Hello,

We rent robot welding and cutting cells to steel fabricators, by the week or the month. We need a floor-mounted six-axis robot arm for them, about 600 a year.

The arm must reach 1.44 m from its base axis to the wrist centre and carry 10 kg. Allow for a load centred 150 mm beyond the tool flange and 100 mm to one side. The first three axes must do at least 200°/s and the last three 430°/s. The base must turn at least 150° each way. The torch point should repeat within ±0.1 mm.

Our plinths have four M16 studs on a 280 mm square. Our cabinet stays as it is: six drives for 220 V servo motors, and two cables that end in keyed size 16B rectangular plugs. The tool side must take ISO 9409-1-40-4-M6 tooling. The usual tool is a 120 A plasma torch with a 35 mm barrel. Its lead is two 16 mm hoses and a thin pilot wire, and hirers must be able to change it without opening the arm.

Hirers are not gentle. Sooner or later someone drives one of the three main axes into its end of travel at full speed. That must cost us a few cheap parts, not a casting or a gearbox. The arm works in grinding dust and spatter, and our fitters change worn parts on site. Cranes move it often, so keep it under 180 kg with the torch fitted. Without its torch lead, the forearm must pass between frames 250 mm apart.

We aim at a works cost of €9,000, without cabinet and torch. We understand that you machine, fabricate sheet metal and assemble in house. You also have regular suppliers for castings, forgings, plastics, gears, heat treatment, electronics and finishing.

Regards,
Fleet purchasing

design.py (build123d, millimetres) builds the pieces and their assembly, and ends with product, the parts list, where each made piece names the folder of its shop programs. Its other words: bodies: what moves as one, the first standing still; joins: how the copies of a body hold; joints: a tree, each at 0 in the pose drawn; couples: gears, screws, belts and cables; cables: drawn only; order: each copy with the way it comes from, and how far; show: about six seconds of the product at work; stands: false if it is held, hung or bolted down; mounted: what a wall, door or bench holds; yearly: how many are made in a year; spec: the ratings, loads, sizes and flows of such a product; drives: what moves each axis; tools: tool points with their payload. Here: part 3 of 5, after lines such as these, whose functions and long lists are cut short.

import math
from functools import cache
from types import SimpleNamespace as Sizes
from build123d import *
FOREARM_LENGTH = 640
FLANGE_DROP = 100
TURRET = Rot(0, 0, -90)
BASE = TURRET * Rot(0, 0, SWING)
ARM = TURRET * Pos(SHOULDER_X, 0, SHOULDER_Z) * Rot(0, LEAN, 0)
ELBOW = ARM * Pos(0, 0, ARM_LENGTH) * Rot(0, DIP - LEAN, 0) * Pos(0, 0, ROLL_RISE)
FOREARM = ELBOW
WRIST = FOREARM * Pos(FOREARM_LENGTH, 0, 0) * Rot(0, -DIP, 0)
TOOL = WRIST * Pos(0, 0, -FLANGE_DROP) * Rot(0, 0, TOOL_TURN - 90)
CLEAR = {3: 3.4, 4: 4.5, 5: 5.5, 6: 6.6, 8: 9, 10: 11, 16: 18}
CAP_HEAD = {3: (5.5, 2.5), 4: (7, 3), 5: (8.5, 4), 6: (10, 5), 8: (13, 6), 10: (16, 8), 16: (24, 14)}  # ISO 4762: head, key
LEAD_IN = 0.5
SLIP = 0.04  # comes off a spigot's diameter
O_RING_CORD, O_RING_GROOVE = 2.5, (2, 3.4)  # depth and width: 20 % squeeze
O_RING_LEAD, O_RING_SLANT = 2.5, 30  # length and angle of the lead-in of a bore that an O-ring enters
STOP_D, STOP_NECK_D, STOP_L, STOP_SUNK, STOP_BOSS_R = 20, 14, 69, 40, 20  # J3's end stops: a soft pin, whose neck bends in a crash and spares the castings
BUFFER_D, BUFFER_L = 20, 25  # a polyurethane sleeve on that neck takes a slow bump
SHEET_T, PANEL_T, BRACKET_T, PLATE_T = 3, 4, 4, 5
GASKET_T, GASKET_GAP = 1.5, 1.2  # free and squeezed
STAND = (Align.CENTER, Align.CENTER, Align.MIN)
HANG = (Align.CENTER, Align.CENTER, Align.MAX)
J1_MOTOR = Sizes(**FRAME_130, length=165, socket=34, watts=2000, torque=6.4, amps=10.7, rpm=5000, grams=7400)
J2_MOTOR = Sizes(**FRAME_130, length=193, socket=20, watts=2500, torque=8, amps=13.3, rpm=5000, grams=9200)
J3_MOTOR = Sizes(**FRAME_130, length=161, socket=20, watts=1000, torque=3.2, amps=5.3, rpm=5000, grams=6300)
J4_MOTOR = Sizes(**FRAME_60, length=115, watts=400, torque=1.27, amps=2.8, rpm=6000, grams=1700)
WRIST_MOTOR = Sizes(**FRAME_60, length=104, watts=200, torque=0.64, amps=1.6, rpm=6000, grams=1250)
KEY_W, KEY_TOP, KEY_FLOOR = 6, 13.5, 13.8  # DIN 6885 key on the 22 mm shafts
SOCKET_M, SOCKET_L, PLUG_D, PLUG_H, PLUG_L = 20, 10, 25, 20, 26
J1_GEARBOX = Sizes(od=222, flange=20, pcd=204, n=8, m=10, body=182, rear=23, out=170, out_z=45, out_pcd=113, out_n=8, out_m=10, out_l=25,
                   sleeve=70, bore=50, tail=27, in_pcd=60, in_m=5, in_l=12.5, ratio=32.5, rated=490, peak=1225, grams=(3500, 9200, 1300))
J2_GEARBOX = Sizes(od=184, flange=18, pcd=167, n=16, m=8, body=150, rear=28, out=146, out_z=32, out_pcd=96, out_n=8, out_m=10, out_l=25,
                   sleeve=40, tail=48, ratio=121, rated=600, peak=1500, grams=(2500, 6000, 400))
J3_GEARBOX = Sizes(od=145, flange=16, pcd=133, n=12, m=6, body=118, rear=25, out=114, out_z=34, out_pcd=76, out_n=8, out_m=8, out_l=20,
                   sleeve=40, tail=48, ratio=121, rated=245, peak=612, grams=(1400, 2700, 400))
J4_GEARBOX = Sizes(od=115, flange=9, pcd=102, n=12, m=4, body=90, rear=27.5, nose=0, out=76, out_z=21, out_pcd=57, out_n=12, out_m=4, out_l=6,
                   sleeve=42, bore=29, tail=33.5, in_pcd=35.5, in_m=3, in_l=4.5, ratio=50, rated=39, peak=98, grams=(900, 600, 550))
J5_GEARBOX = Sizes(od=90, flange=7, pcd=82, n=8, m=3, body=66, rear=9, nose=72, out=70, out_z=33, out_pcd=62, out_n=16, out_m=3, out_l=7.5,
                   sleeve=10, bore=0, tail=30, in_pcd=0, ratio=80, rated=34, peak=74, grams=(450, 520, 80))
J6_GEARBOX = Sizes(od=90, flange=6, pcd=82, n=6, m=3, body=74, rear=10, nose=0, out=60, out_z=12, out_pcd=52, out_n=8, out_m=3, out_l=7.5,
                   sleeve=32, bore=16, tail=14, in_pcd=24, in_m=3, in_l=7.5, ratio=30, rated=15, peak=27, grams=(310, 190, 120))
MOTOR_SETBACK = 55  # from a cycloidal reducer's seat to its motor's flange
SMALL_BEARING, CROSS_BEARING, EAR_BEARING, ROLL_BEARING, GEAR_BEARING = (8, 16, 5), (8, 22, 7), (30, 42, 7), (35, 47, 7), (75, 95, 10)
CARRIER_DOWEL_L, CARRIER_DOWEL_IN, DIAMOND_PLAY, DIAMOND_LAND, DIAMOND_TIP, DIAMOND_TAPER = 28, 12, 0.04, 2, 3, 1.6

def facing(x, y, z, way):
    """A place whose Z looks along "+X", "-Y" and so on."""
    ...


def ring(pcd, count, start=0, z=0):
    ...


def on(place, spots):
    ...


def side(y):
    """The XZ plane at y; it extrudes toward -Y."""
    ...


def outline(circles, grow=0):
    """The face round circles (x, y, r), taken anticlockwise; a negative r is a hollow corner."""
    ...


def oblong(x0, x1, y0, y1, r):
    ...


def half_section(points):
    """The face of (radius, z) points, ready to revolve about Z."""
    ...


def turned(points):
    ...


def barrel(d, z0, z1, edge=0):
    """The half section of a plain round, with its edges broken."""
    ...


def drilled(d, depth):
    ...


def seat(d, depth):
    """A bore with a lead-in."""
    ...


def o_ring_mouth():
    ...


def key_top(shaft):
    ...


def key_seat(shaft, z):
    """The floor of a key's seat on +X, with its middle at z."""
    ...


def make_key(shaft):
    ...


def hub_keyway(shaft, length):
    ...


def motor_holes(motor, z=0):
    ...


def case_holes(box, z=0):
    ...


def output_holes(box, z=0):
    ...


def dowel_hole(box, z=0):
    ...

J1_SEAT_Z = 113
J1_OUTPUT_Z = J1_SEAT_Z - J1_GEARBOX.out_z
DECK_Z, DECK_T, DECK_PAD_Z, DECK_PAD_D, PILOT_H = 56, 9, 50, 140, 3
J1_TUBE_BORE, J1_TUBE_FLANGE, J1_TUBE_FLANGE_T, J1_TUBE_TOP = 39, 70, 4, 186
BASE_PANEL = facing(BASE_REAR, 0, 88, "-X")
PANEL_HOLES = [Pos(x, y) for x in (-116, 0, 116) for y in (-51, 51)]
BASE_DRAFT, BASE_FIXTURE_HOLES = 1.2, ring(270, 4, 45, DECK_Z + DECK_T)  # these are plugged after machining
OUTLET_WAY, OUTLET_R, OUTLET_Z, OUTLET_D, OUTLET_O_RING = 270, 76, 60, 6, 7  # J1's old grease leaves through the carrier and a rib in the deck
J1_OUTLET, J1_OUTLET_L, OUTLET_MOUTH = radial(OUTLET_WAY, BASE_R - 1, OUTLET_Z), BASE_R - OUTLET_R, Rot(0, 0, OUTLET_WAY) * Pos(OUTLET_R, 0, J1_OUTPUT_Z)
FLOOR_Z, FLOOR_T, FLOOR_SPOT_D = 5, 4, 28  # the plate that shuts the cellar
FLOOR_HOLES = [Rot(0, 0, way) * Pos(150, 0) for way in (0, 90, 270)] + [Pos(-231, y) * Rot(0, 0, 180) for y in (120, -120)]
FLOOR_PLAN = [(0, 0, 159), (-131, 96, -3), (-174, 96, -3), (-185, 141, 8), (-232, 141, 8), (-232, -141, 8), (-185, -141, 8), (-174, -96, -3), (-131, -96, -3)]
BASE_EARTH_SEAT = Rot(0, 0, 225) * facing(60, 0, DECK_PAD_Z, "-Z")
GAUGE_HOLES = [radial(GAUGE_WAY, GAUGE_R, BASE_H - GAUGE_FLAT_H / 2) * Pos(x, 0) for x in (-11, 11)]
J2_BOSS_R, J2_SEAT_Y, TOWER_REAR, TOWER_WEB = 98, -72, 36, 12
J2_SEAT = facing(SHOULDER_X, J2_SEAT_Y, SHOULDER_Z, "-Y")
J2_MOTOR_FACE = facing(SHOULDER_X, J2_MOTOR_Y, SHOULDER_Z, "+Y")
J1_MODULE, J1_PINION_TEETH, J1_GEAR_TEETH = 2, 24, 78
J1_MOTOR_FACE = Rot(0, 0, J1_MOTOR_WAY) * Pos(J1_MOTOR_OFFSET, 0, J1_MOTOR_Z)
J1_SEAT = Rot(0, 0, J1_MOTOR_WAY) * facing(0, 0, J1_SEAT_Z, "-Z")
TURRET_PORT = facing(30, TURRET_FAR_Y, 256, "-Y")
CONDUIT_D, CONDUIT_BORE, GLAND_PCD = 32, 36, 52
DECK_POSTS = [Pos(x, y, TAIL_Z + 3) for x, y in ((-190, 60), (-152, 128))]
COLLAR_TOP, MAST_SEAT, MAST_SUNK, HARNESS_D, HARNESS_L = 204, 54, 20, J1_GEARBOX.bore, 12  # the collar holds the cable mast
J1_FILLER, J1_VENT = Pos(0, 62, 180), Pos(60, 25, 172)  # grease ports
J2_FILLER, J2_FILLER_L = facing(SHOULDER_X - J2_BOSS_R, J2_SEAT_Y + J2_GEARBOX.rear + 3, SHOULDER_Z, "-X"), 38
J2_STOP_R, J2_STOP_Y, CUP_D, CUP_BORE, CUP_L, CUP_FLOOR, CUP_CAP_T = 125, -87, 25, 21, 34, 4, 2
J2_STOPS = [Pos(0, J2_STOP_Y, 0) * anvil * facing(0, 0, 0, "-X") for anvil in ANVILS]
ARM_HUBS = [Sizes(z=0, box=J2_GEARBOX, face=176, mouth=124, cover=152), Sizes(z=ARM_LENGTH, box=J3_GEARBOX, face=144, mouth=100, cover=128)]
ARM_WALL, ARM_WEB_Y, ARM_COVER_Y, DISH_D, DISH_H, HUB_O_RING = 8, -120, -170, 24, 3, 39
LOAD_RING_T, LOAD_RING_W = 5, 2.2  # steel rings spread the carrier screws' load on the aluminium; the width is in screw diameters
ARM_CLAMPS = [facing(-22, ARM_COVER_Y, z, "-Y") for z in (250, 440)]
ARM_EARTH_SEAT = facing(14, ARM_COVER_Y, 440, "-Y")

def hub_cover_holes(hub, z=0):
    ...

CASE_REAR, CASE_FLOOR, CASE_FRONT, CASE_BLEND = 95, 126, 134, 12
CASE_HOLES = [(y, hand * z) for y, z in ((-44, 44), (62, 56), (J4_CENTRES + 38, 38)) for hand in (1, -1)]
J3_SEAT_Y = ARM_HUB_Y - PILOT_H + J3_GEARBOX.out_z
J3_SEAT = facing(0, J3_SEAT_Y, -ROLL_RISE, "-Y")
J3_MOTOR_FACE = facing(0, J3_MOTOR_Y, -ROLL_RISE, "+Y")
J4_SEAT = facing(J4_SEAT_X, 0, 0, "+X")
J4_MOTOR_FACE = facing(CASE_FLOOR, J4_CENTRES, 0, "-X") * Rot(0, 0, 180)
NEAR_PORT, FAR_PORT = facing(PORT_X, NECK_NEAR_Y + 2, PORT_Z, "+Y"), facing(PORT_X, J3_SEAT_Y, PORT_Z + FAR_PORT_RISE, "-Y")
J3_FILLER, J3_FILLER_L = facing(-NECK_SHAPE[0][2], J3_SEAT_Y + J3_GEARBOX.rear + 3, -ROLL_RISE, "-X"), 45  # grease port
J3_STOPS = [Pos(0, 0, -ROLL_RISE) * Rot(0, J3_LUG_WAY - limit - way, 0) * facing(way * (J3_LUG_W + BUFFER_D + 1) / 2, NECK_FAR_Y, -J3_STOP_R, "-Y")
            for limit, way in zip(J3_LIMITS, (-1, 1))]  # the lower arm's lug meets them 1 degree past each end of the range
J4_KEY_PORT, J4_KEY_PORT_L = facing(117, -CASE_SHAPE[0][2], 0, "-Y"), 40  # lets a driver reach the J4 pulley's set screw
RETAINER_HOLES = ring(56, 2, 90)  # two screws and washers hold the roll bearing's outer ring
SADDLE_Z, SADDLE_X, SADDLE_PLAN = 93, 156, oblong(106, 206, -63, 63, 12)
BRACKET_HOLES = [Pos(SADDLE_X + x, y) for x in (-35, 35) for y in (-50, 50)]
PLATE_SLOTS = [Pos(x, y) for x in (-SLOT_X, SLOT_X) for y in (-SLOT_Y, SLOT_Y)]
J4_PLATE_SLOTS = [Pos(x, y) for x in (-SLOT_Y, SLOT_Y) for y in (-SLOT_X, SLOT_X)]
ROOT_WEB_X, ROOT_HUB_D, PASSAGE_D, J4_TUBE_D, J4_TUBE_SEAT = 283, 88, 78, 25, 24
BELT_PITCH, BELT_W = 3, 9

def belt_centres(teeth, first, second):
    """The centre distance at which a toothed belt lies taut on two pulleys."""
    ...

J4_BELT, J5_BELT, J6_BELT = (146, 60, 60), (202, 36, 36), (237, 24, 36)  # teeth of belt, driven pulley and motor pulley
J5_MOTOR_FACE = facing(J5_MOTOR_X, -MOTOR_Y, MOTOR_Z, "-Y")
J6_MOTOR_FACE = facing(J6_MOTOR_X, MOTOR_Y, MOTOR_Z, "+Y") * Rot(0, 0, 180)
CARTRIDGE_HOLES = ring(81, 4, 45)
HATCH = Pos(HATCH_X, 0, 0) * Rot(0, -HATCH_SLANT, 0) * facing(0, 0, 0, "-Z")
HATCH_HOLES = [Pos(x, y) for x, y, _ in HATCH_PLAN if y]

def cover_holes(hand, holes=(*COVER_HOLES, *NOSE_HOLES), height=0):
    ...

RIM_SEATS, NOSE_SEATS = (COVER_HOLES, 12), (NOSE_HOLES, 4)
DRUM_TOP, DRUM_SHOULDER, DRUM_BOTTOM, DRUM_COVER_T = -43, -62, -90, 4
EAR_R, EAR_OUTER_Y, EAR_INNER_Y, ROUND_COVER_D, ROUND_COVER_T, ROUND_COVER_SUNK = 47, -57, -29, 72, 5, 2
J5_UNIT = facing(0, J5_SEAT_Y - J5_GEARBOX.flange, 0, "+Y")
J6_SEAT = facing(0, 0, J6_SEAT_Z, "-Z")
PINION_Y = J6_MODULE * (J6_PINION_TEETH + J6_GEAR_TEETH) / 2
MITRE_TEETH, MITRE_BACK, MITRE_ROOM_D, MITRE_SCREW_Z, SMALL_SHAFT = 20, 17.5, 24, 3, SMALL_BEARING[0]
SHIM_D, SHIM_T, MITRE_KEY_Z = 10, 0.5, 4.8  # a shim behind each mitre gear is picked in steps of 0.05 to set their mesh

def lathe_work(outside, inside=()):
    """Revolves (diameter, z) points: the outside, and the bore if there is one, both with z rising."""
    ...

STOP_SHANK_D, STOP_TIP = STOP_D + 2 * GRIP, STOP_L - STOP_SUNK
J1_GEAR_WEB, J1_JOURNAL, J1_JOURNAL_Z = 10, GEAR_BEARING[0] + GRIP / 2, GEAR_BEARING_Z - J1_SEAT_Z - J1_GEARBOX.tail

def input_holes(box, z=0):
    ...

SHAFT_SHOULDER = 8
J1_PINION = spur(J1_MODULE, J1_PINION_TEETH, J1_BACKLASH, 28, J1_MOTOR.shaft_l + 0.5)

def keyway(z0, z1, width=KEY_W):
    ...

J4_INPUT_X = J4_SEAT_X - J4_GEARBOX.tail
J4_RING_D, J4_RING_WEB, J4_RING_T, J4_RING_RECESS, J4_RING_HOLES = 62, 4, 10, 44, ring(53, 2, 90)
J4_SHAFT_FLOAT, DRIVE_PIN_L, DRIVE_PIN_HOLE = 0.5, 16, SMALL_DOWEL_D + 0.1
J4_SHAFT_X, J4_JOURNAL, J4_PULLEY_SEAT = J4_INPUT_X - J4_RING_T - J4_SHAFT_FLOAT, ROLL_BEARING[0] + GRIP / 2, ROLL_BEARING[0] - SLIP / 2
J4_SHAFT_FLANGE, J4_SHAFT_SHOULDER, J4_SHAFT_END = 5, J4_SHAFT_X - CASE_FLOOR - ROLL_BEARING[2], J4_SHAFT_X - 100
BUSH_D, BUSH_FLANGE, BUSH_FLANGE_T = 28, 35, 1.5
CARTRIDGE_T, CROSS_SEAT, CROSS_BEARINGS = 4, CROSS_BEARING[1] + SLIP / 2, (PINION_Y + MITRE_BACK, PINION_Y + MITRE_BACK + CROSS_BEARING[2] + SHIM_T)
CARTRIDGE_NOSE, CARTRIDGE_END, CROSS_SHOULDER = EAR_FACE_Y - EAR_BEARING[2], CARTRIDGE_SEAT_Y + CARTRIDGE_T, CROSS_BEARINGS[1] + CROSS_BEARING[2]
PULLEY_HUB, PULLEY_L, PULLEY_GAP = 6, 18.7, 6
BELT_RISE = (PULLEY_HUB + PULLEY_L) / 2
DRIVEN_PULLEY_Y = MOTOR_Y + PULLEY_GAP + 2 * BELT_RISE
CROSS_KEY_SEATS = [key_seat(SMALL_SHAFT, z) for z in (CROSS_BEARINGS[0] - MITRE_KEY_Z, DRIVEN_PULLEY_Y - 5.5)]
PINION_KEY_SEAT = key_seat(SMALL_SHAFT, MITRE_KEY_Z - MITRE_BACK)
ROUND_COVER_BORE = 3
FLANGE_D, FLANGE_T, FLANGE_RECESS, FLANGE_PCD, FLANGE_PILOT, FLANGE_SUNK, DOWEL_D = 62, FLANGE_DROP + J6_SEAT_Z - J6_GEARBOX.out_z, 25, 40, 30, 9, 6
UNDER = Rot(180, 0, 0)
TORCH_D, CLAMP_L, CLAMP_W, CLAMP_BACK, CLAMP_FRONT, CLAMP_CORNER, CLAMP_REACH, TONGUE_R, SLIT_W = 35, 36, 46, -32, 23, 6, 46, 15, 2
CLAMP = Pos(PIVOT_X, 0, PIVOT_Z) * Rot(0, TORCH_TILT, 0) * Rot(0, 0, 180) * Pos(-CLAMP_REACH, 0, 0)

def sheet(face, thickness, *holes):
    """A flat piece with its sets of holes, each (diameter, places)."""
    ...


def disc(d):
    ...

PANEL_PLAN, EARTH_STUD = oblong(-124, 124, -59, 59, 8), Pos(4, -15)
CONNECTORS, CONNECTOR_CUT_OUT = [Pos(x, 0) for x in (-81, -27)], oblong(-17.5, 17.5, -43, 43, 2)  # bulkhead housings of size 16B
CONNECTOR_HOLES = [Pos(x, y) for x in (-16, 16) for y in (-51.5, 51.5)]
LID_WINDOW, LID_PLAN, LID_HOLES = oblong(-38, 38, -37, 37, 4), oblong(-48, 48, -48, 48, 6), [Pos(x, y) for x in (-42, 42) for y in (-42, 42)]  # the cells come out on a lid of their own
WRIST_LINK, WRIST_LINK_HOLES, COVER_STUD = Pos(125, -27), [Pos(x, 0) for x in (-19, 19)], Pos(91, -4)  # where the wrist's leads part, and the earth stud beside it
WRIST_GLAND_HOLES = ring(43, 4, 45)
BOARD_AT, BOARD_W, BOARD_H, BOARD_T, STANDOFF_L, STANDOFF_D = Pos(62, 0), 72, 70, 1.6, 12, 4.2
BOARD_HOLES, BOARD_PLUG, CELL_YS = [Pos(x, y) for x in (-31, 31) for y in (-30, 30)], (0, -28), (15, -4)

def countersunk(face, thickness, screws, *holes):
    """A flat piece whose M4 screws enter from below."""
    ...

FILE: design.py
def make_floor_plate():
    return countersunk(outline(FLOOR_PLAN), FLOOR_T, FLOOR_HOLES)


TUBE_W, TUBE_WALL, TUBE_R, POST_X, POST_L, BAR_L, TIE_XS = 30, 1.6, 2, 163, 81, 234, (226, 366)
BAR_Z = SADDLE_Z + BRACKET_T + POST_L + TUBE_W / 2


def make_bracket_plate():
    return sheet(outline(oblong(108, 220, -80, 80, 3)), BRACKET_T, (CLEAR[8], BRACKET_HOLES), (6, [Pos(POST_X, 0)]))


def square_tube(length):
    with BuildPart() as tube:
        with BuildSketch():
            RectangleRounded(TUBE_W, TUBE_W, TUBE_R)
            RectangleRounded(TUBE_W - 2 * TUBE_WALL, TUBE_W - 2 * TUBE_WALL, TUBE_R - TUBE_WALL, mode=Mode.SUBTRACT)
        extrude(amount=length)
    return tube.part


def make_bracket_post():
    return square_tube(POST_L)


def make_bracket_bar():
    return square_tube(BAR_L)


# ---------------------------------------------------------------- bought: servo motors (flange on z = 0, shaft toward +z, sockets toward -x, or toward -y on the 60 frame)
def motor_rooms(motor):
    """Where the rotor, the brake and the encoder lie in a motor: (diameter, z0, z1) each"""
    cap, brake = motor.cap_l - motor.length, 0.24 * motor.frame
    return (0.52 * motor.frame, cap + brake + 8, -motor.flange - 6), (0.72 * motor.frame, cap + 4, cap + 4 + brake), (0.72 * motor.cap, 4 - motor.length, cap - 3)


def motor_sockets(motor):
    """The power and brake socket, then the encoder socket."""
    body_end = motor.cap_l + motor.bell_l - motor.length
    if motor.frame > 100:
        return [facing(-motor.frame / 2, 0, body_end + motor.socket, "-X"), facing(-motor.cap / 2 - 4, 0, 15 - motor.length, "-X")]
    return [facing(x, -motor.frame / 2, -45, "-Y") for x in (-8, 8)]


def make_motor_housing(motor):
    half, body_end, notch = motor.frame / 2, motor.cap_l + motor.bell_l - motor.length, motor.pcd / 2 / math.sqrt(2) - CAP_HEAD[motor.m][0] / 2 - 0.5
    with BuildPart() as case:
        with BuildSketch():
            RectangleRounded(motor.frame, motor.frame, 0.1 * motor.frame if half > 50 else 5)
            with Locations(*motor_holes(motor)):
                Circle(CLEAR[motor.m] / 2, mode=Mode.SUBTRACT)
        extrude(amount=-motor.flange)
        with BuildSketch(Plane.XY.offset(-motor.flange)) as section:  # fluted body
            Rectangle(motor.frame, motor.frame)
            with PolarLocations(math.sqrt(2) * (notch + 15), 4, 45, rotate=False):
                RectangleRounded(30, 30, 0.06 * motor.frame, mode=Mode.SUBTRACT)
            chamfer([v for v in section.vertices() if max(abs(v.X), abs(v.Y)) > half - 0.1], 0.03 * motor.frame)
            if half > 50:
                with PolarLocations(half, 4), Locations((0, -27), (0, 27)):
                    Rectangle(4, 5, mode=Mode.SUBTRACT)
        extrude(amount=body_end + motor.flange)
        if half > 50:  # end bell, and finned encoder cap
            add(turned([(0, body_end), (60, body_end), (58, body_end - 7), (49, body_end - 8), (47, body_end - motor.bell_l), (motor.cap / 2 - 1, body_end - motor.bell_l),
                        (motor.cap / 2 - 3, 2 - motor.length), (motor.cap / 2 - 5, -motor.length), (0, -motor.length)]))
            with Locations(*ring(motor.cap - 5, 24, 7.5, 6 - motor.length)):
                Box(7, 3, motor.cap_l - 6, align=STAND)
            with Locations(*ring(107, 4, 45, body_end - 6)):  # heads of the end bell's screws
                Cylinder(4, 6, align=HANG)
            for socket in motor_sockets(motor):
                with Locations(socket):
                    Box(28, 28, 8, align=HANG)
                    Cylinder(SOCKET_M / 2, SOCKET_L, align=STAND)
        else:  # encoder cap, and two sunk, latched plugs
            with BuildSketch(Plane.XY.offset(body_end)) as cap:
                Rectangle(motor.cap, motor.cap)
                chamfer(cap.vertices(), 15)
            extrude(amount=-motor.cap_l)
            with Locations(*motor_sockets(motor)):
                Box(16, 22, 5, align=HANG, mode=Mode.SUBTRACT)
                Box(12, 16, 6, align=HANG)
        add(turned(barrel(motor.spigot - SLIP / 2, -1, motor.spigot_h, LEAD_IN)))
        for d, z0, z1 in motor_rooms(motor):
            add(turned(barrel(d, z0, z1)), mode=Mode.SUBTRACT)
        add(turned(barrel(motor.shaft + 3.2, motor.cap_l - motor.length - 4, 10)), mode=Mode.SUBTRACT)
    return case.part


def make_motor_rotor(motor):
    (core, z0, z1), _, (_, encoder, _) = motor_rooms(motor)
    r, shoulder = (motor.shaft - SLIP / 2) / 2, SHAFT_SHOULDER if motor.frame > 100 else PULLEY_GAP
    with BuildPart() as rotor:
        revolve(half_section([(0, encoder + 8), (4, encoder + 8), (4, motor.cap_l - motor.length - 2), (r + 1.5, motor.cap_l - motor.length - 2), (r + 1.5, z0 + 0.5), (core / 2 - 0.5, z0 + 0.5),
                              (core / 2 - 0.5, z1 - 0.5), (r + 1.5, z1 - 0.5), (r + 1.5, shoulder), (r, shoulder), (r, motor.shaft_l - 0.5), (r - 0.5, motor.shaft_l), (0, motor.shaft_l)]), Axis.Z)
        if motor.frame > 100:
            with Locations((0, 0, shoulder + 4)):
                Box(KEY_TOP, KEY_W - SLIP, 30, align=(Align.MIN, Align.CENTER, Align.MIN))
            with Locations((0, 0, motor.shaft_l)):
                drilled(6, 18)
        else:
            add(key_seat(motor.shaft, shoulder + 9.5) * make_key(motor.shaft))
    return rotor.part


def make_motor_brake(motor):
    """Coil body, and the pressure plate beside it."""
    d, z0, z1 = motor_rooms(motor)[1]
    with BuildPart() as brake:
        gap = z0 + 0.7 * (z1 - z0)
        lathe_work([(d, z0), (d, gap), (d - 6, gap), (d - 6, gap + 2), (d - 2, gap + 2), (d - 2, z1)], [(motor.shaft + 3.4, z0), (motor.shaft + 3.4, z1)])
    return brake.part


def make_motor_encoder(motor):
    d, z0, z1 = motor_rooms(motor)[2]
    with BuildPart() as encoder:
        lathe_work([(d - 6, z0), (d - 6, z1 - 3), (d, z1 - 3), (d, z1)])
        with Locations((0, 0, z1)):
            drilled(8.4, z1 - z0 - 7)
    return encoder.part


PLUG_OUTLET = facing(PLUG_L, 0, PLUG_H, "+X")

def make_motor_plug():
    """A right-angled plug with a coupling nut."""
    with BuildPart() as plug:
        lathe_work([(PLUG_D - 1, 1), (PLUG_D, 1.5), (PLUG_D, 11), (PLUG_D - 4, 12), (PLUG_D - 4, PLUG_H + 7), (PLUG_D - 8, PLUG_H + 9)])
        with Locations(PLUG_OUTLET):
            Cone(6.5, 6, PLUG_L, align=HANG)
        with Locations(UNDER):
            drilled(SOCKET_M, SOCKET_L)
    return plug.part


# ---------------------------------------------------------------- bought: reducers
O_RING_Z, J6_O_RING_Z, SUN_TOP = -8, -5.5, 18
DRAW_SEAT = 6  # where the screw that draws an input gear onto its motor bears


def make_reducer_case(box):
    cycloidal, body, waist = box.rated > 200, box.body - SLIP / (2 if box.rated > 200 else 1), min(box.body - 18, box.out) + 0.6
    nose = [(box.nose - SLIP, box.flange), (box.nose - SLIP, box.flange + 9.5), (box.nose - 1, box.flange + 10)] if getattr(box, "nose", 0) else []
    low, high = ((O_RING_Z if cycloidal else J6_O_RING_Z) + way * O_RING_GROOVE[1] / 2 for way in (-1, 1))
    groove = [(body, low), (body - 2 * O_RING_GROOVE[0], low), (body - 2 * O_RING_GROOVE[0], high), (body, high)] if cycloidal or box is J6_GEARBOX else []
    outside = [(body - 1.6, -box.rear), (body, 0.8 - box.rear), *groove, (body, 0), (box.od, 0), (box.od, box.flange - 0.6), (box.od - 1.2, box.flange), *nose]
    inside = [(waist, -box.rear)] if cycloidal else [(box.sleeve + 0.6, -box.rear), (box.sleeve + 0.6, 3 - box.rear), (waist, 3 - box.rear)]
    with BuildPart() as case:
        lathe_work(outside, inside + [(waist, outside[-1][1])])
        with Locations(*case_holes(box, box.flange)):
            drilled(CLEAR[box.m], box.flange)
    return case.part


def make_reducer_output(box):
    """The carrier of a cycloidal reducer; the flexspline and inner bearing ring of a strain wave reducer."""
    cycloidal, waist, face = box.rated > 200, min(box.body - 18, box.out), box.out - SLIP
    neck, start = box.flange + (10.3 if getattr(box, "nose", 0) else 0.3), 1 - box.rear if cycloidal else 3.3 - box.rear
    inside = [(box.sleeve + 0.6, start), (box.sleeve + 0.6, box.out_z - 4)] if cycloidal else [(waist - 4, start), (waist - 4, 0.3), (box.sleeve + 0.6, 0.3), (box.sleeve + 0.6, 2.3)]
    if box is J1_GEARBOX:
        inside[1:] = [(box.sleeve + 0.6, -0.1), (box.sleeve + 25, -0.1), (box.sleeve + 25, SUN_TOP + 0.1)]
    bore = getattr(box, "bore", 24) or box.sleeve + 0.6
    mouth = [(bore, box.out_z - PILOT_H), (FLANGE_PILOT, box.out_z - PILOT_H), (FLANGE_PILOT, box.out_z)] if box is J6_GEARBOX else [(bore, box.out_z)]
    if box is J1_GEARBOX:
        mouth = [(bore, box.out_z - O_RING_LEAD), (bore + 2 * o_ring_mouth(), box.out_z)]
    with BuildPart() as output:
        lathe_work([(waist - SLIP, start), (waist - SLIP, neck), *([(face, neck)] if waist < box.out else []), (face, box.out_z - 0.5), (face - 1, box.out_z)],
                   inside + ([(bore, inside[-1][1])] if bore != inside[-1][0] else []) + mouth)
        with Locations(*output_holes(box, box.out_z)):
            drilled(box.out_m, box.out_l)
        if cycloidal:
            with Locations(dowel_hole(box, box.out_z)):
                seat(box.out_m, CARRIER_DOWEL_IN + 1)
        if box is J1_GEARBOX:  # the grease way, which begins under the discs
            with Locations(Rot(0, 0, -OUTLET_WAY) * Pos(OUTLET_R, 0, box.out_z)):
                drilled(OUTLET_D, box.out_z - box.flange)
    return output.part


def make_reducer_input(box):
    """The input gear or sleeve of a cycloidal reducer; the wave generator of a strain wave reducer."""
    sleeve, start = box.sleeve - SLIP, -box.tail
    with BuildPart() as shaft:
        if box in (J2_GEARBOX, J3_GEARBOX):
            start, floor = SHAFT_SHOULDER - MOTOR_SETBACK, J2_MOTOR.shaft_l + 0.5 - MOTOR_SETBACK
            lathe_work([(box.sleeve - 2, start - 1), (box.sleeve, start), (box.sleeve, DRAW_SEAT)],
                       [(27, start - 1), (27, start), (J2_MOTOR.shaft, start), (J2_MOTOR.shaft, floor), (CLEAR[6], floor), (CLEAR[6], DRAW_SEAT)])
            keyway(start - 1, floor)
        elif box is J1_GEARBOX:
            lathe_work([(sleeve - 1, start), (sleeve, start + 0.5), (sleeve, 0), (sleeve + 24, 0), (sleeve + 24, SUN_TOP)], [(box.bore, start), (box.bore, SUN_TOP)])
        else:
            cam = min(box.body - 18, box.out) - 4.6
            lathe_work([(sleeve - 1, start), (sleeve, start + 0.5), (sleeve, 3.3 - box.rear), (cam, 3.3 - box.rear), (cam, 0), (sleeve, 0), (sleeve, 2)], [(box.bore, start), (box.bore, 2)] if box.bore else ())
        if box is J5_GEARBOX:
            add(key_seat(box.sleeve, start + 6.5) * make_key(box.sleeve))
        elif getattr(box, "in_pcd", 0):
            with Locations(*on(Pos(0, 0, start) * UNDER, input_holes(box))):
                drilled(box.in_m, box.in_l)
    return shaft.part


# ---------------------------------------------------------------- bought: belts, pulleys, mitre gears
PULLEY_FLANGE = 2
BELT_BACK, BELT_LAND, BELT_TOOTH = 0.8, 0.38, [(-0.9, 0), (-0.5, 1.1), (0.5, 1.1), (0.9, 0)]  # 3 mm round-tooth belt


def pitch_radius(teeth):
    return teeth * BELT_PITCH / (2 * math.pi)


def pulley_hub(bore):
    return round(2 * key_top(bore) + 8.4)


def make_pulley(teeth, bore, flange=0):
    """Keyed, with a set screw on the key. Only the motors' pulleys have flanges, so that a belt slides onto the driven one."""
    r, hub = pitch_radius(teeth) - BELT_LAND, pulley_hub(bore)
    with BuildPart() as pulley:
        lathe_work([(hub, 0), (hub, PULLEY_HUB), (2 * r, PULLEY_HUB), (2 * r, PULLEY_L)], [(bore, 0), (bore, PULLEY_L)])
        with BuildSketch(Plane.XY.offset(PULLEY_HUB)):
            with PolarLocations(r, teeth):
                Polygon((0.2, -1.1), (0.2, 1.1), (-1.25, 0.6), (-1.25, -0.6), align=None)
        extrude(amount=PULLEY_L - PULLEY_HUB, mode=Mode.SUBTRACT)
        for z in (PULLEY_HUB, PULLEY_L - 1.2) if flange else ():
            lathe_work([(2 * (r + flange), z), (2 * (r + flange), z + 1.2)], [(2 * r - 4, z), (2 * r - 4, z + 1.2)])
        hub_keyway(bore, PULLEY_L)
        with Locations(facing(hub / 2, 0, PULLEY_HUB / 2, "+X")):
            drilled(4, hub / 2)
    return pulley.part


def belt_drive(belt, driven, motor):
    """Lays a belt from a placed pulley to a motor's face. Gives the belt's sizes and place, and the turn of the motor's shaft that meshes with it."""
    centres, r1, r2 = belt_centres(*belt), pitch_radius(belt[1]), pitch_radius(belt[2])
    slant = math.asin((r1 - r2) / centres)
    start, end = (driven * Pos(0, 0, BELT_RISE)).position, (motor * Pos(0, 0, PULLEY_GAP + BELT_RISE)).position
    place = Plane(start, end - start, Plane(motor).z_dir).location
    way = lambda part: math.atan2(*tuple(Plane(place.inverse() * part).x_dir)[1::-1])
    first, run = r1 * ((math.pi / 2 - slant - way(driven)) % (2 * math.pi / belt[1])), centres * math.cos(slant)
    turn = math.pi / 2 - slant - (first - run) % BELT_PITCH / r2 - way(motor)
    return Sizes(teeth=belt[0], centres=centres, r1=r1, r2=r2, slant=slant, run=run, first=first, place=place, shaft=motor * Rot(0, 0, math.degrees(turn % (2 * math.pi / belt[2]))))


def make_belt(b):
    def along(s, out):
        """The point s along the pitch line, clockwise from the top of the driven pulley, and so far outside it."""
        s %= b.teeth * BELT_PITCH
        wrap = b.r2 * (math.pi - 2 * b.slant)
        x, r, turn, on_run = ((0, b.r1, b.slant, s) if s < b.run else (b.centres, b.r2, b.slant + (s - b.run) / b.r2, 0) if s < b.run + wrap
                              else (b.centres, b.r2, math.pi - b.slant, s - b.run - wrap) if s < 2 * b.run + wrap else (0, b.r1, math.pi - b.slant + (s - 2 * b.run - wrap) / b.r1, 0))
        return x + (r + out) * math.sin(turn) + on_run * math.cos(turn), (r + out) * math.cos(turn) - on_run * math.sin(turn), 0

    teeth = Wire.make_polygon([along(b.first + k * BELT_PITCH + u, -BELT_LAND - depth) for k in range(b.teeth) for u, depth in BELT_TOOTH])
    with BuildPart() as belt:
        extrude(Face(outline([(0, 0, b.r1), (b.centres, 0, b.r2)], BELT_BACK).outer_wire(), [teeth]), BELT_W / 2, both=True)
    return belt.part


def make_mitre_gear():
    """Module 1, 20 teeth; its shim lies on z = 0 and its apex at MITRE_BACK."""
    k, pitch = math.sqrt(0.5), MITRE_TEETH / 2
    heel = lambda h, scale=1.0: ((pitch + h * k) * scale, MITRE_BACK - (pitch - h * k) * scale)
    with BuildPart() as gear:
        revolve(half_section([(SMALL_SHAFT / 2, SHIM_T), (7.5, SHIM_T), (7.5, heel(-2)[1]), heel(-2), heel(1), heel(1, 0.7), heel(-2, 0.7),
                              (SMALL_SHAFT / 2, heel(-2, 0.7)[1])]), Axis.Z)
        flank = [(-1.25, 0.5), (-0.5, 0.68), (0, 0.84), (0.5, 1.1), (1.2, 1.56)]  # height over the pitch cone, half the gap
        gap = Solid.make_loft([Wire.make_polygon([(heel(h, s)[0], way * w * s, heel(h, s)[1]) for way in (1, -1) for h, w in flank[::way]]) for s in (1.1, 0.6)], ruled=True)
        with PolarLocations(0, MITRE_TEETH, 180 / MITRE_TEETH):
            add(gap, mode=Mode.SUBTRACT)
        with Locations(facing(7.5, 0, MITRE_SCREW_Z, "+X")):
            drilled(3, 7.5)
        hub_keyway(SMALL_SHAFT, MITRE_BACK)
    return gear.part


# ---------------------------------------------------------------- bought: bearings, seals, fasteners
def bearing_race(size):
    return size[0] + 0.325 * (size[1] - size[0])


def make_inner_ring(size):
    with BuildPart() as inner:
        lathe_work([(bearing_race(size), 0), (bearing_race(size), size[2])], [(size[0], 0), (size[0], size[2])])
    return inner.part


def make_outer_ring(size):
    with BuildPart() as outer:
        lathe_work([(size[1] - 0.6, 0), (size[1], 0.3), (size[1], size[2] - 0.3), (size[1] - 0.6, size[2])], [(bearing_race(size) + 0.4, 0), (bearing_race(size) + 0.4, size[2])])
    return outer.part


def make_shaft_seal(size):
    d, outside, width = size
    t = min(2, width / 3.5)  # of its shell
    with BuildPart() as seal:
        revolve(half_section([(d / 2 + t / 2, 0), (outside / 2, 0), (outside / 2, width - 0.3 * t), (outside / 2 - 0.3 * t, width), (outside / 2 - t, width), (outside / 2 - t, t),
                              (d / 2 + 1.5 * t, t), (d / 2 + 1.25 * t, width - t / 2), (d / 2 + 0.3 * t, width - t / 2), (d / 2, width - 1.25 * t)]), Axis.Z)
    return seal.part


def o_ring_bore(box):
    return box.body - 2 * O_RING_GROOVE[0]


def make_o_ring(bore):
    with BuildPart() as seal:
        Torus((bore + O_RING_CORD) / 2, O_RING_CORD / 2)
    return seal.part


def hexagon_socket(across, top, depth):
    with BuildSketch(Plane.XY.offset(top)) as socket:
        RegularPolygon(across / 2, 6, major_radius=False)
    extrude(socket.sketch, -depth, mode=Mode.SUBTRACT)


@cache
def make_cap_screw(m, length):
    head, key = CAP_HEAD[m]
    with BuildPart() as screw:
        lathe_work([(0.8 * m, -length), (m, 0.1 * m - length), (m, 0), (head, 0), (head, 0.9 * m), (head - 0.2 * m, m)])
        hexagon_socket(key, m, 0.55 * m)
    return screw.part


@cache
def make_set_screw(m, length):
    with BuildPart() as screw:
        lathe_work([(0.6 * m, -length), (m, 0.2 * m - length), (m, 0)])
        hexagon_socket(m / 2, 0, 0.45 * min(m, length))
    return screw.part


def make_sunk_screw(m, length):
    with BuildPart() as screw:
        lathe_work([(0.8 * m, -length), (m, 0.1 * m - length), (m, -0.62 * m), (2.24 * m, 0)])
        hexagon_socket(2.5, 0, 1.6)
    return screw.part


def make_collar(outside, bore, length):
    """A washer or a standoff; with no bore, a dowel or a stud."""
    with BuildPart() as collar:
        lathe_work([(outside, 0), (outside, length)], [(bore, 0), (bore, length)] if bore else ())
    return collar.part


def make_stop_buffer():
    """Stretched onto the end of its pin."""
    return make_collar(BUFFER_D, STOP_NECK_D - 0.4, BUFFER_L)


def make_cup_cap():
    """Shuts a stop cup, and takes a slow bump."""
    plug = CUP_BORE + GROMMET_SQUEEZE
    with BuildPart() as cap:
        lathe_work([(plug - 1.5, -4), (plug, -3), (plug, 0), (CUP_D, 0), (CUP_D, CUP_CAP_T - 1), (CUP_D - 2, CUP_CAP_T)])
    return cap.part


def make_diamond_pin(d, length=CARRIER_DOWEL_L, head_l=CARRIER_DOWEL_IN):
    """Its head, toward -z, keeps only two lands, which look along Y; lands and tip are in proportion to the head's length."""
    head, size = d - DIAMOND_PLAY, head_l / CARRIER_DOWEL_IN
    land = size * DIAMOND_LAND / 2
    with BuildPart() as pin:
        lathe_work([(head - size * DIAMOND_TAPER, -head_l), (head, size * DIAMOND_TIP - head_l), (head, 0), (d, 0), (d, length - head_l)])
        with BuildSketch():
            Circle(d)
            Polygon((land, -d / 2), (0.4 * d, 0), (land, d / 2), (-land, d / 2), (-0.4 * d, 0), (-land, -d / 2), align=None, mode=Mode.SUBTRACT)
        extrude(amount=-head_l, mode=Mode.SUBTRACT)
    return pin.part


def make_tube_bush():
    with BuildPart() as bush:
        lathe_work([(BUSH_D - 1, -0.5), (BUSH_D, 0), (BUSH_D, SHEET_T), (BUSH_FLANGE, SHEET_T), (BUSH_FLANGE, SHEET_T + BUSH_FLANGE_T)],
                   [(J4_TUBE_D + 0.2, -0.5), (J4_TUBE_D + 0.2, SHEET_T + 1), (J4_TUBE_D + 1.2, SHEET_T + BUSH_FLANGE_T)])
    return bush.part


def make_nut(m):
    across, height = {4: (7, 3.2), 5: (8, 4.7), 16: (24, 14.8)}[m]  # ISO 4032
    with BuildPart() as nut:
        with BuildSketch():
            RegularPolygon(across / 2, 6, major_radius=False)
            Circle(m / 2, mode=Mode.SUBTRACT)
        extrude(amount=height)
    return nut.part


TERMINAL_T, LOCK_WASHER_T, TERMINAL_MOUTH = 1, 0.6, facing(13.7, 0, 2.9, "+X")


def make_ring_terminal():
    with BuildPart() as terminal:
        with BuildSketch():
            Circle(4.75)
            Rectangle(8.1, 4.8, align=(Align.MIN, Align.CENTER))
            Circle(2.65, mode=Mode.SUBTRACT)
        extrude(amount=TERMINAL_T)
        with Locations(TERMINAL_MOUTH):
            Cylinder(2.8, 6.2, align=HANG)
    return terminal.part


def make_lock_washer():
    """DIN 6797 A 5.3, pressed flat."""
    with BuildPart() as washer:
        with BuildSketch():
            Circle(5)
            Circle(2.65, mode=Mode.SUBTRACT)
            with PolarLocations(5, 8, 22.5):
                Rectangle(2.4, 1.6, mode=Mode.SUBTRACT)
        extrude(amount=LOCK_WASHER_T)
    return washer.part


def make_eye_bolt():
    """DIN 580 M12."""
    with BuildPart() as bolt:
        lathe_work([(10, -20.5), (12, -19.5), (12, 0), (30, 0), (30, 3), (18, 10)])
        with Locations(facing(0, 0, 27, "+X")):
            Torus(21, 6)
    return bolt.part


# ---------------------------------------------------------------- bought: cable fittings and torch
GLAND_T, GLAND_L, CLIP_T, CLIP_REACH = 4, 20, 1.5, 28
LEAD_D, PILOT_D, TIE_T = 16, 6, 1.2
CONNECTOR_T, CONNECTOR_IN, CONNECTOR_OUT = 4, -16, 29
LINK_L, LINK_W, LINK_H, LINK_EAR_T, GROMMET_SQUEEZE = 56, 28, 20, 3, 0.3
WRIST_CONDUIT_D, HOOD_H, CONDUIT_STOP = 21, 16, 6


def make_conduit_gland():
    with BuildPart() as gland:
        lathe_work([(GLAND_PCD + 10, 0), (GLAND_PCD + 10, GLAND_T), (42, GLAND_T), (42, GLAND_L - 2), (38, GLAND_L)], [(CONDUIT_D + 1, 0), (CONDUIT_D + 1, GLAND_L)])
        with Locations(*ring(GLAND_PCD, 4, 45, GLAND_T)):
            drilled(CLEAR[4], GLAND_T)
    return gland.part


def make_wrist_gland():
    """Covers the turning mouth of the J4 tube"""
    with BuildPart() as gland:
        lathe_work([(52, 0), (52, GLAND_T), (33, GLAND_T), (31, GLAND_L - 2), (28, GLAND_L)],
                   [(BUSH_D + 1, 0), (BUSH_D + 1, 3), (WRIST_CONDUIT_D - 3, 3), (WRIST_CONDUIT_D - 3, CONDUIT_STOP), (WRIST_CONDUIT_D, CONDUIT_STOP), (WRIST_CONDUIT_D, GLAND_L)])
        with Locations(*on(Pos(0, 0, GLAND_T), WRIST_GLAND_HOLES)):
            drilled(CLEAR[3], GLAND_T)
    return gland.part


def make_clip(d, m):
    """A P-clip: its foot lies on z = 0, and what it holds runs along Y."""
    r = d / 2 + 0.5
    with BuildPart() as clip:
        with BuildSketch(Plane.XZ):
            with Locations((-CLIP_REACH, r + CLIP_T)):
                Circle(r + CLIP_T)
            with Locations((9, 0)):
                Rectangle(CLIP_REACH + 7, 2 * CLIP_T, align=(Align.MAX, Align.MIN))
            with Locations((-CLIP_REACH, r + CLIP_T)):
                Circle(r, mode=Mode.SUBTRACT)
        extrude(amount=8, both=True)
        with Locations((0, 0, 2 * CLIP_T)):
            drilled(CLEAR[m], 2 * CLIP_T)
    return clip.part


# The leads through each clamp: the radius of their circle, and the way round it and the size of each
HARNESS = (12, {320: 12, 260: 10, 20: 9, 200: 6, 80: 10, 140: 6})
PORT_LEADS = (11, {30: 5, 75: 5, 120: 5, 165: 5, 210: 5, 255: 5, 300: 7, 345: 6})
WRIST_LEADS = (5, {45: 5, 135: 5, 225: 5, 315: 5})
HARNESS_SQUEEZE, CLAMP_LIP_T = 1.8, 1.5


def lead_at(leads, way):
    return (Rot(0, 0, way) * Pos(leads[0], 0)).position


def make_cable_clamp(bore, leads, lip=0):
    """A split rubber insert, wider than its bore: pressed in, it grips each lead and seals round it. A lip at z = 0 stops it, where no step does."""
    d = bore + HARNESS_SQUEEZE
    head = [(d, 0), (lip, 0), (lip, -CLAMP_LIP_T)] if lip else [(d, 1.5), (d - 3, 0)]
    with BuildPart() as clamp:
        lathe_work([*head[::-1], (d, HARNESS_L - 1.5), (d - 3, HARNESS_L)])
        for way, size in leads[1].items():
            with Locations(lead_at(leads, way) + Vector(0, 0, HARNESS_L)):
                drilled(size, HARNESS_L + CLAMP_LIP_T)
    return clamp.part


def make_grommet(hole, bore):
    """Guards cables that turn at the mouth of a hole"""
    plug, lip = hole + GROMMET_SQUEEZE, hole + 3
    with BuildPart() as grommet:
        lathe_work([(plug - 1.5, -6), (plug, -5), (plug, 0), (lip, 0), (lip, 1.5), (lip - 1, 2)], [(bore + 1, -6), (bore, -5), (bore, 1), (bore + 2, 2)])
    return grommet.part


def make_wrist_connector():
    """Both halves, mated and latched: the fixed leads enter its ends, along Y, and the conduit its hood"""
    with BuildPart() as connector:
        with BuildSketch(side(LINK_L / 2)):
            with Locations((0, LINK_H / 2)):
                RectangleRounded(LINK_W, LINK_H, 2)
        extrude(amount=LINK_L)
        extrude(outline(oblong(-23, 23, -5, 5, 3)), LINK_EAR_T)
        with Locations((0, 20, LINK_H)):  # latch
            Box(8, 10, 2, align=STAND)
        with Locations((0, 0, LINK_H + HOOD_H)):
            Cylinder(LINK_W / 2 - 1, HOOD_H, align=HANG)
            drilled(WRIST_CONDUIT_D, HOOD_H - CONDUIT_STOP)
        with Locations(*on(Pos(0, 0, LINK_EAR_T), WRIST_LINK_HOLES)):
            drilled(CLEAR[3], LINK_EAR_T)
    return connector.part


def make_cable_tie():
    """Round the bracket's bar and the torch lead on top of it."""
    corner, lead = TUBE_W / 2 - TUBE_R, TUBE_W / 2 + LEAD_D / 2 + 0.5
    loop = [(corner, -corner, TUBE_R), (16, lead - 1, 4.5), (LEAD_D / 2, lead + 1, LEAD_D / 2 + 1), (-LEAD_D / 2, lead + 1, LEAD_D / 2 + 1), (-corner, -corner, TUBE_R)]
    with BuildPart() as tie:
        extrude(Face(outline(loop, TIE_T).outer_wire(), [outline(loop).outer_wire()]), 2.4, both=True)
        with Locations((-LEAD_D - 3.5, lead + 1)):
            Box(5, 7, 7)
    return tie.part


def make_panel_connector():
    """A bulkhead housing with its insert."""
    with BuildPart() as connector:
        extrude(outline(oblong(-21.5, 21.5, -56.5, 56.5, 4)), CONNECTOR_T)
        extrude(outline(oblong(-21.5, 21.5, -46.5, 46.5, 5)), CONNECTOR_OUT)
        extrude(outline(oblong(-17, 17, -39, 39, 2)), CONNECTOR_IN)
        extrude(Pos(0, 0, CONNECTOR_OUT) * outline(oblong(-17.5, 17.5, -42.5, 42.5, 2)), -15, mode=Mode.SUBTRACT)
        with Locations((17, 20, CONNECTOR_OUT)):  # key
            Box(3, 3, 16, align=HANG)
        with Locations(*on(Pos(0, 0, CONNECTOR_T), CONNECTOR_HOLES)):
            drilled(CLEAR[4], CONNECTOR_T)
    return connector.part


TORCH_TOP, TORCH_RING, TORCH_CUP, TORCH_NOZZLE, TORCH_TIP = 68, -220, -237, -268, -286
BOOT_R, BOOT_TURN, BOOT_RIBS, COUPLING_D, COUPLING_Z = 230, 26, 17, 50, 29
BOOT_END = Pos(BOOT_R, 0, TORCH_TOP) * Rot(0, BOOT_TURN, 0) * Pos(-BOOT_R, 0, 0)


def make_torch_body():
    rings = [p for z in (-190, -184, 40, 47, 54) for p in ((TORCH_D, z), (TORCH_D - 1.6, z + 0.8), (TORCH_D, z + 1.6))]
    with BuildPart() as body:
        lathe_work([(TORCH_D, TORCH_RING), *rings, (TORCH_D, TORCH_TOP)])
    return body.part


def make_torch_ring():
    with BuildPart() as nut:
        lathe_work([(TORCH_D - 1, TORCH_CUP), (TORCH_D, TORCH_CUP + 0.5), (TORCH_D, TORCH_RING - 0.5), (TORCH_D - 1, TORCH_RING)])
    return nut.part


def make_torch_cup():
    with BuildPart() as cup:
        lathe_work([(22, TORCH_NOZZLE), (TORCH_D - 1, TORCH_NOZZLE + 14), (TORCH_D - 1, TORCH_CUP)])
    return cup.part


def make_torch_nozzle():
    with BuildPart() as nozzle:
        lathe_work([(6, TORCH_TIP), (16, TORCH_TIP + 10), (16, TORCH_NOZZLE)], [(1.6, TORCH_TIP), (1.6, TORCH_TIP + 5), (9, TORCH_NOZZLE)])
    return nozzle.part


def make_torch_boot():
    with BuildPart() as boot:
        steps = 2 * BOOT_RIBS
        loft([Pos(BOOT_R, 0, TORCH_TOP) * Rot(0, BOOT_TURN * k / steps, 0) * Pos(-BOOT_R, 0, 0) * disc(27 + 6 * (k % 2)) for k in range(steps + 1)], ruled=True)
    return boot.part


def make_torch_coupling():
    """The central connector where the torch lead ends; the floor's own two screws for its foot are left out"""
    with BuildPart() as coupling:
        lathe_work([(38, 0), (COUPLING_D, 4), (COUPLING_D, 60), (44, 62), (44, 90)])
        with Locations(facing(-COUPLING_Z, 0, 32, "+X")):
            Box(86, 40, 7, align=STAND)
            with GridLocations(70, 0, 2, 1):
                Cylinder(CLEAR[6] / 2, 7, align=STAND, mode=Mode.SUBTRACT)
    return coupling.part


# ---------------------------------------------------------------- where the drives lie
def up(z):
    return Pos(0, 0, z)


def hub_face(y, hub):
    return ARM * facing(0, y, hub.z, "-Y")


SHOULDER, ELBOW_HUB = ARM_HUBS
GASKET_SET = up((GASKET_GAP - GASKET_T) / 2)
PANEL, FLOOR = BASE * BASE_PANEL * up(GASKET_GAP), BASE * up(FLOOR_Z - FLOOR_T)
LID = PANEL * BOARD_AT * up(PANEL_T)
BOARD = LID * up(PANEL_T - STANDOFF_L) * UNDER
J1_CASE, J1_CARRIER = TURRET * J1_SEAT, BASE * facing(0, 0, J1_SEAT_Z, "-Z")
J1_INPUT = J1_CASE * Rot(0, 0, 180 / J1_GEAR_TEETH)
J1_WHEEL = J1_INPUT * up(-J1_GEARBOX.tail) * UNDER
J1_SHAFT = TURRET * J1_MOTOR_FACE * UNDER
J1_SERVO = J1_SHAFT * Rot(0, 0, -90)
LOWER_CLAMP_Z = J1_OUTPUT_Z - J1_TUBE_FLANGE_T - HARNESS_L  # against the cable tube's foot
J2_CASE, J2_SERVO = TURRET * J2_SEAT, TURRET * J2_MOTOR_FACE * UNDER
J3_CASE, J3_SHAFT = ELBOW * J3_SEAT, ELBOW * J3_MOTOR_FACE * UNDER
J3_SERVO = J3_SHAFT * Rot(0, 0, 90)
J2_CARRIER, J3_CARRIER = hub_face(J2_SEAT_Y, SHOULDER), hub_face(J3_SEAT_Y, ELBOW_HUB)
CUPS, END_STOPS, BUFFER_SEAT = on(TURRET, J2_STOPS), on(ELBOW, J3_STOPS), up(STOP_TIP - BUFFER_L)
J4_CASE, J4_SERVO, J4_RING = ELBOW * J4_SEAT, ELBOW * J4_MOTOR_FACE, ELBOW * facing(J4_INPUT_X, 0, 0, "-X")
J4_SHAFT = J4_RING * up(J4_RING_T + J4_SHAFT_FLOAT) * Rot(0, 0, 180)
J4_BEARING, J4_PULLEY = J4_SHAFT * up(J4_SHAFT_SHOULDER), J4_SHAFT * up(J4_SHAFT_X - CASE_FLOOR + PULLEY_GAP)
RETAINERS = on(ELBOW * facing(CASE_FLOOR, 0, 0, "-X"), RETAINER_HOLES)
FORK, HATCH_COVER = FOREARM * Pos(FOREARM_LENGTH, 0, 0), FOREARM * HATCH * up(GASKET_GAP)
J5_CASE, J5_SERVO, J5_PULLEY = FORK * J5_UNIT, FOREARM * J5_MOTOR_FACE, FORK * facing(0, -DRIVEN_PULLEY_Y, 0, "+Y")
J6_SERVO, CARTRIDGE = FOREARM * J6_MOTOR_FACE, FORK * facing(0, 0, 0, "+Y")
CROSS_SHAFT = WRIST * facing(0, 0, 0, "+Y") * Rot(0, 0, 2.5 * 360 / MITRE_TEETH)
J6_PULLEY, CROSS_MITRE = CROSS_SHAFT * up(DRIVEN_PULLEY_Y) * UNDER, CROSS_SHAFT * up(CROSS_BEARINGS[0]) * UNDER
PINION_SHAFT = WRIST * Pos(0, PINION_Y, 0)
PINION_MITRE = PINION_SHAFT * up(-MITRE_BACK)
J6_CASE, J6_OUTPUT = WRIST * J6_SEAT, TOOL * up(FLANGE_DROP) * J6_SEAT
J6_INPUT = J6_CASE * Rot(0, 0, 90)
J6_WHEEL = J6_INPUT * up(-J6_GEARBOX.tail) * UNDER
J4_DRIVE, J5_DRIVE, J6_DRIVE = belt_drive(J4_BELT, J4_PULLEY, J4_SERVO), belt_drive(J5_BELT, J5_PULLEY, J5_SERVO), belt_drive(J6_BELT, J6_PULLEY, J6_SERVO)
SMALL_KEYS = [*on(CROSS_SHAFT, CROSS_KEY_SEATS), PINION_SHAFT * PINION_KEY_SEAT]
SHIMS = [CROSS_MITRE, PINION_MITRE, CROSS_SHAFT * up(CROSS_BEARINGS[1] - SHIM_T)]
EAR_SEAT, ROUND_COVER = WRIST * facing(0, CARTRIDGE_NOSE, 0, "+Y"), WRIST * facing(0, EAR_INNER_Y - ROUND_COVER_SUNK, 0, "+Y")
BELT_COVER, DRUM_COVER = ELBOW * facing(CASE_REAR - SHEET_T, 0, 0, "+X"), WRIST * up(DRUM_BOTTOM - DRUM_COVER_T)
WRIST_CONNECTOR, WRIST_GLAND = BELT_COVER * WRIST_LINK * UNDER, BELT_COVER * UNDER
PANEL_EARTH, COVER_EARTH = (place * UNDER * Rot(0, 0, -90) for place in (PANEL * EARTH_STUD, BELT_COVER * COVER_STUD))
BASE_EARTH, ARM_EARTH = BASE * BASE_EARTH_SEAT, ARM * ARM_EARTH_SEAT * Rot(0, 0, -90)
EARTHS = [PANEL_EARTH, COVER_EARTH, BASE_EARTH, ARM_EARTH]
GLANDS = [TURRET * TURRET_PORT, ELBOW * FAR_PORT, ELBOW * NEAR_PORT]
SOCKETS = [servo * socket * Rot(0, 0, way) for servo, motor, ways in ((J1_SERVO, J1_MOTOR, (180, 180)), (J2_SERVO, J2_MOTOR, (-45, 180)), (J3_SERVO, J3_MOTOR, (180, 180)))
           for socket, way in zip(motor_sockets(motor), ways)]
TORCH, COUPLING = TOOL * CLAMP, BASE * facing(-330, -220, COUPLING_Z, "-X") * Rot(0, 0, -90)


def pulley_screw(pulley, bore):
    return [pulley * facing(key_top(bore) + 5, 0, PULLEY_HUB / 2, "+X")]


def mitre_screw(mitre):
    return [mitre * facing(key_top(SMALL_SHAFT) + 3, 0, MITRE_SCREW_Z, "+X")]


def carrier_dowel(carrier, box):
    return carrier * dowel_hole(box, box.out_z) * make_diamond_pin(box.out_m)


def motor_screws(servo, motor):
    return on(servo * UNDER, motor_holes(motor, motor.flange))


CAP, SET, SUNK, TAPER = "ISO4762", "ISO4026", "ISO10642", "DIN906"

# Cap screws are of class 12.9, the stainless ones A2-70; all screws are set with threadlocker, and taper plugs with thread sealant
SCREWS = {  # body, standard, thread, length, places
    "Panel screw": ("base", CAP, 5, 12, on(PANEL * up(PANEL_T), PANEL_HOLES)),
    "Earth screw": ("base", CAP, 5, 16, [PANEL_EARTH * up(TERMINAL_T + LOCK_WASHER_T)]),
    "Base earth screw": ("base", CAP, 5, 10, [BASE_EARTH * up(TERMINAL_T + LOCK_WASHER_T)]),
    "Lid screw": ("base", CAP, 4, 8, on(LID * up(PANEL_T), LID_HOLES)),
    "Floor screw": ("base", SUNK, 4, 12, [FLOOR * hole * UNDER for hole in FLOOR_HOLES]),
    "Gauge seat screw": ("base", CAP, 5, 6, on(BASE, GAUGE_HOLES)),
    "Deck plug": ("base", TAPER, 8, 8, on(BASE, BASE_FIXTURE_HOLES)),
    "J1 outlet plug": ("base", TAPER, 8, 8, [BASE * J1_OUTLET * up(-0.5)]),
    "Connector screw": ("base", CAP, 4, 8, [PANEL * up(PANEL_T + CONNECTOR_T) * c * h for c in CONNECTORS for h in CONNECTOR_HOLES]),
    "Board screw": ("base", CAP, 3, 6, on(BOARD * up(BOARD_T), BOARD_HOLES)),
    "J1 carrier screw": ("base", CAP, 10, 40, on(BASE * up(DECK_PAD_Z) * UNDER, output_holes(J1_GEARBOX))),
    "J1 case screw": ("turret", CAP, 10, 35, on(J1_CASE, case_holes(J1_GEARBOX, J1_GEARBOX.flange))),
    "J1 gear screw": ("J1 input", CAP, 5, 20, on(J1_WHEEL, input_holes(J1_GEARBOX, J1_GEAR_WEB))),
    "J1 pinion screw": ("J1 rotor", CAP, 6, 16, [J1_SERVO * up(J1_PINION.z1 + 3)]),
    "J1 motor screw": ("turret", CAP, 8, 25, motor_screws(J1_SERVO, J1_MOTOR)),
    "J1 grease plug": ("turret", TAPER, 8, 8, [TURRET * J1_FILLER, TURRET * J1_VENT]),
    "J2 grease plug": ("turret", TAPER, 8, 8, [TURRET * J2_FILLER * up(-0.5)]),
    "Stop cup screw": ("turret", CAP, 6, 16, [cup * up(CUP_FLOOR) for cup in CUPS]),
    "Deck screw": ("turret", CAP, 6, 12, on(TURRET * up(SHEET_T), DECK_POSTS)),
    "Turret gland screw": ("turret", CAP, 4, 12, on(GLANDS[0], ring(GLAND_PCD, 4, 45, GLAND_T))),
    "J2 case screw": ("turret", CAP, 8, 35, on(J2_CASE, case_holes(J2_GEARBOX, J2_GEARBOX.flange))),
    "J2 motor screw": ("turret", CAP, 8, 30, motor_screws(J2_SERVO, J2_MOTOR)),
    "J2 draw screw": ("J2 rotor", CAP, 6, 30, [J2_CASE * up(DRAW_SEAT)]),
    "J2 carrier screw": ("lower arm", CAP, 10, 40, on(hub_face(ARM_WEB_Y, SHOULDER), output_holes(J2_GEARBOX, LOAD_RING_T))),
    "J3 carrier screw": ("lower arm", CAP, 8, 35, on(hub_face(ARM_WEB_Y, ELBOW_HUB), output_holes(J3_GEARBOX, LOAD_RING_T))),
    "Hub grease plug": ("lower arm", TAPER, 8, 8, [hub_face(ARM_WEB_Y + DISH_H, hub) for hub in ARM_HUBS]),
    "Hub cover screw": ("lower arm", CAP, 4, 10, [hub_face(ARM_COVER_Y, hub) * hole for hub in ARM_HUBS for hole in hub_cover_holes(hub, SHEET_T)]),
    "Clip screw": ("lower arm", CAP, 6, 10, [ARM * clamp * up(2 * CLIP_T) for clamp in ARM_CLAMPS]),
    "Arm earth screw": ("lower arm", CAP, 5, 10, [ARM_EARTH * up(TERMINAL_T + LOCK_WASHER_T)]),
    "J3 case screw": ("elbow", CAP, 6, 30, on(J3_CASE, case_holes(J3_GEARBOX, J3_GEARBOX.flange))),
    "J3 motor screw": ("elbow", CAP, 8, 30, motor_screws(J3_SERVO, J3_MOTOR)),
    "J3 draw screw": ("J3 rotor", CAP, 6, 30, [J3_CASE * up(DRAW_SEAT)]),
    "J3 grease plug": ("elbow", TAPER, 8, 8, [ELBOW * J3_FILLER * up(-0.5)]),
    "Far gland screw": ("elbow", CAP, 4, 12, on(GLANDS[1], ring(GLAND_PCD, 4, 45, GLAND_T))),
    "Near gland screw": ("elbow", CAP, 4, 12, on(GLANDS[2], ring(GLAND_PCD, 4, 45, GLAND_T))),
    "J4 case screw": ("elbow", CAP, 4, 20, on(J4_CASE, case_holes(J4_GEARBOX, J4_GEARBOX.flange))),
    "J4 ring screw": ("J4 input", CAP, 3, 8, on(J4_RING, input_holes(J4_GEARBOX, J4_RING_WEB))),
    "Retainer screw": ("elbow", CAP, 4, 8, [place * up(1) for place in RETAINERS]),
    "J4 port plug": ("elbow", TAPER, 8, 8, [ELBOW * J4_KEY_PORT * up(-0.5)]),
    "J4 pulley screw": ("J4 input", SET, 4, 5, pulley_screw(J4_PULLEY, ROLL_BEARING[0])),
    "J4 motor screw": ("elbow", CAP, 5, 12, motor_screws(J4_SERVO, J4_MOTOR)),
    "J4 motor pulley screw": ("J4 rotor", SET, 4, 5, pulley_screw(J4_DRIVE.shaft * up(PULLEY_GAP), J4_MOTOR.shaft)),
    "J4 plate screw": ("elbow", CAP, 4, 12, on(J4_SERVO * up(PLATE_T), J4_PLATE_SLOTS)),
    "Belt cover screw": ("elbow", CAP, 4, 10, [BELT_COVER * Pos(*hole) * UNDER for hole in CASE_HOLES]),
    "Cover earth screw": ("elbow", CAP, 5, 12, [COVER_EARTH * up(TERMINAL_T + LOCK_WASHER_T)]),
    "Wrist connector screw": ("elbow", CAP, 3, 6, on(WRIST_CONNECTOR * up(LINK_EAR_T), WRIST_LINK_HOLES)),
    "Wrist gland screw": ("elbow", CAP, 3, 8, on(WRIST_GLAND * up(GLAND_T), WRIST_GLAND_HOLES)),
    "Bracket screw": ("elbow", CAP, 8, 16, on(ELBOW * up(SADDLE_Z + BRACKET_T), BRACKET_HOLES)),
    "Forearm screw": ("forearm", CAP, 4, 20, on(FOREARM * facing(ROOT_WEB_X, 0, 0, "+X"), output_holes(J4_GEARBOX))),
    "Hatch screw": ("forearm", CAP, 4, 12, on(HATCH_COVER * up(SHEET_T), HATCH_HOLES)),
    "J5 motor screw": ("forearm", CAP, 5, 12, motor_screws(J5_SERVO, WRIST_MOTOR)),
    "J5 motor pulley screw": ("J5 rotor", SET, 4, 5, pulley_screw(J5_DRIVE.shaft * up(PULLEY_GAP), WRIST_MOTOR.shaft)),
    "J5 plate screw": ("forearm", CAP, 4, 12, on(J5_SERVO * up(PLATE_T), PLATE_SLOTS)),
    "J5 case screw": ("forearm", CAP, 3, 16, on(J5_CASE * UNDER, case_holes(J5_GEARBOX))),
    "J5 pulley screw": ("J5 input", SET, 4, 5, pulley_screw(J5_PULLEY, J5_GEARBOX.sleeve)),
    "J5 output screw": ("wrist", CAP, 3, 20, on(ROUND_COVER, output_holes(J5_GEARBOX, ROUND_COVER_T - ROUND_COVER_BORE))),
    "J6 motor screw": ("forearm", CAP, 5, 12, motor_screws(J6_SERVO, WRIST_MOTOR)),
    "J6 motor pulley screw": ("J6 rotor", SET, 4, 5, pulley_screw(J6_DRIVE.shaft * up(PULLEY_GAP), WRIST_MOTOR.shaft)),
    "J6 plate screw": ("forearm", CAP, 4, 12, on(J6_SERVO * up(PLATE_T), PLATE_SLOTS)),
    "Cartridge screw": ("forearm", CAP, 4, 12, on(CARTRIDGE * up(CARTRIDGE_END), CARTRIDGE_HOLES)),
    "J6 pulley screw": ("cross shaft", SET, 4, 5, pulley_screw(J6_PULLEY, SMALL_SHAFT)),
    "Cross mitre screw": ("cross shaft", SET, 3, 3, mitre_screw(CROSS_MITRE)),
    "Near cover screw": ("forearm", CAP, 4, 20, on(FOREARM, cover_holes(1, *RIM_SEATS))),
    "Near nose screw": ("forearm", CAP, 4, 12, on(FOREARM, cover_holes(1, *NOSE_SEATS))),
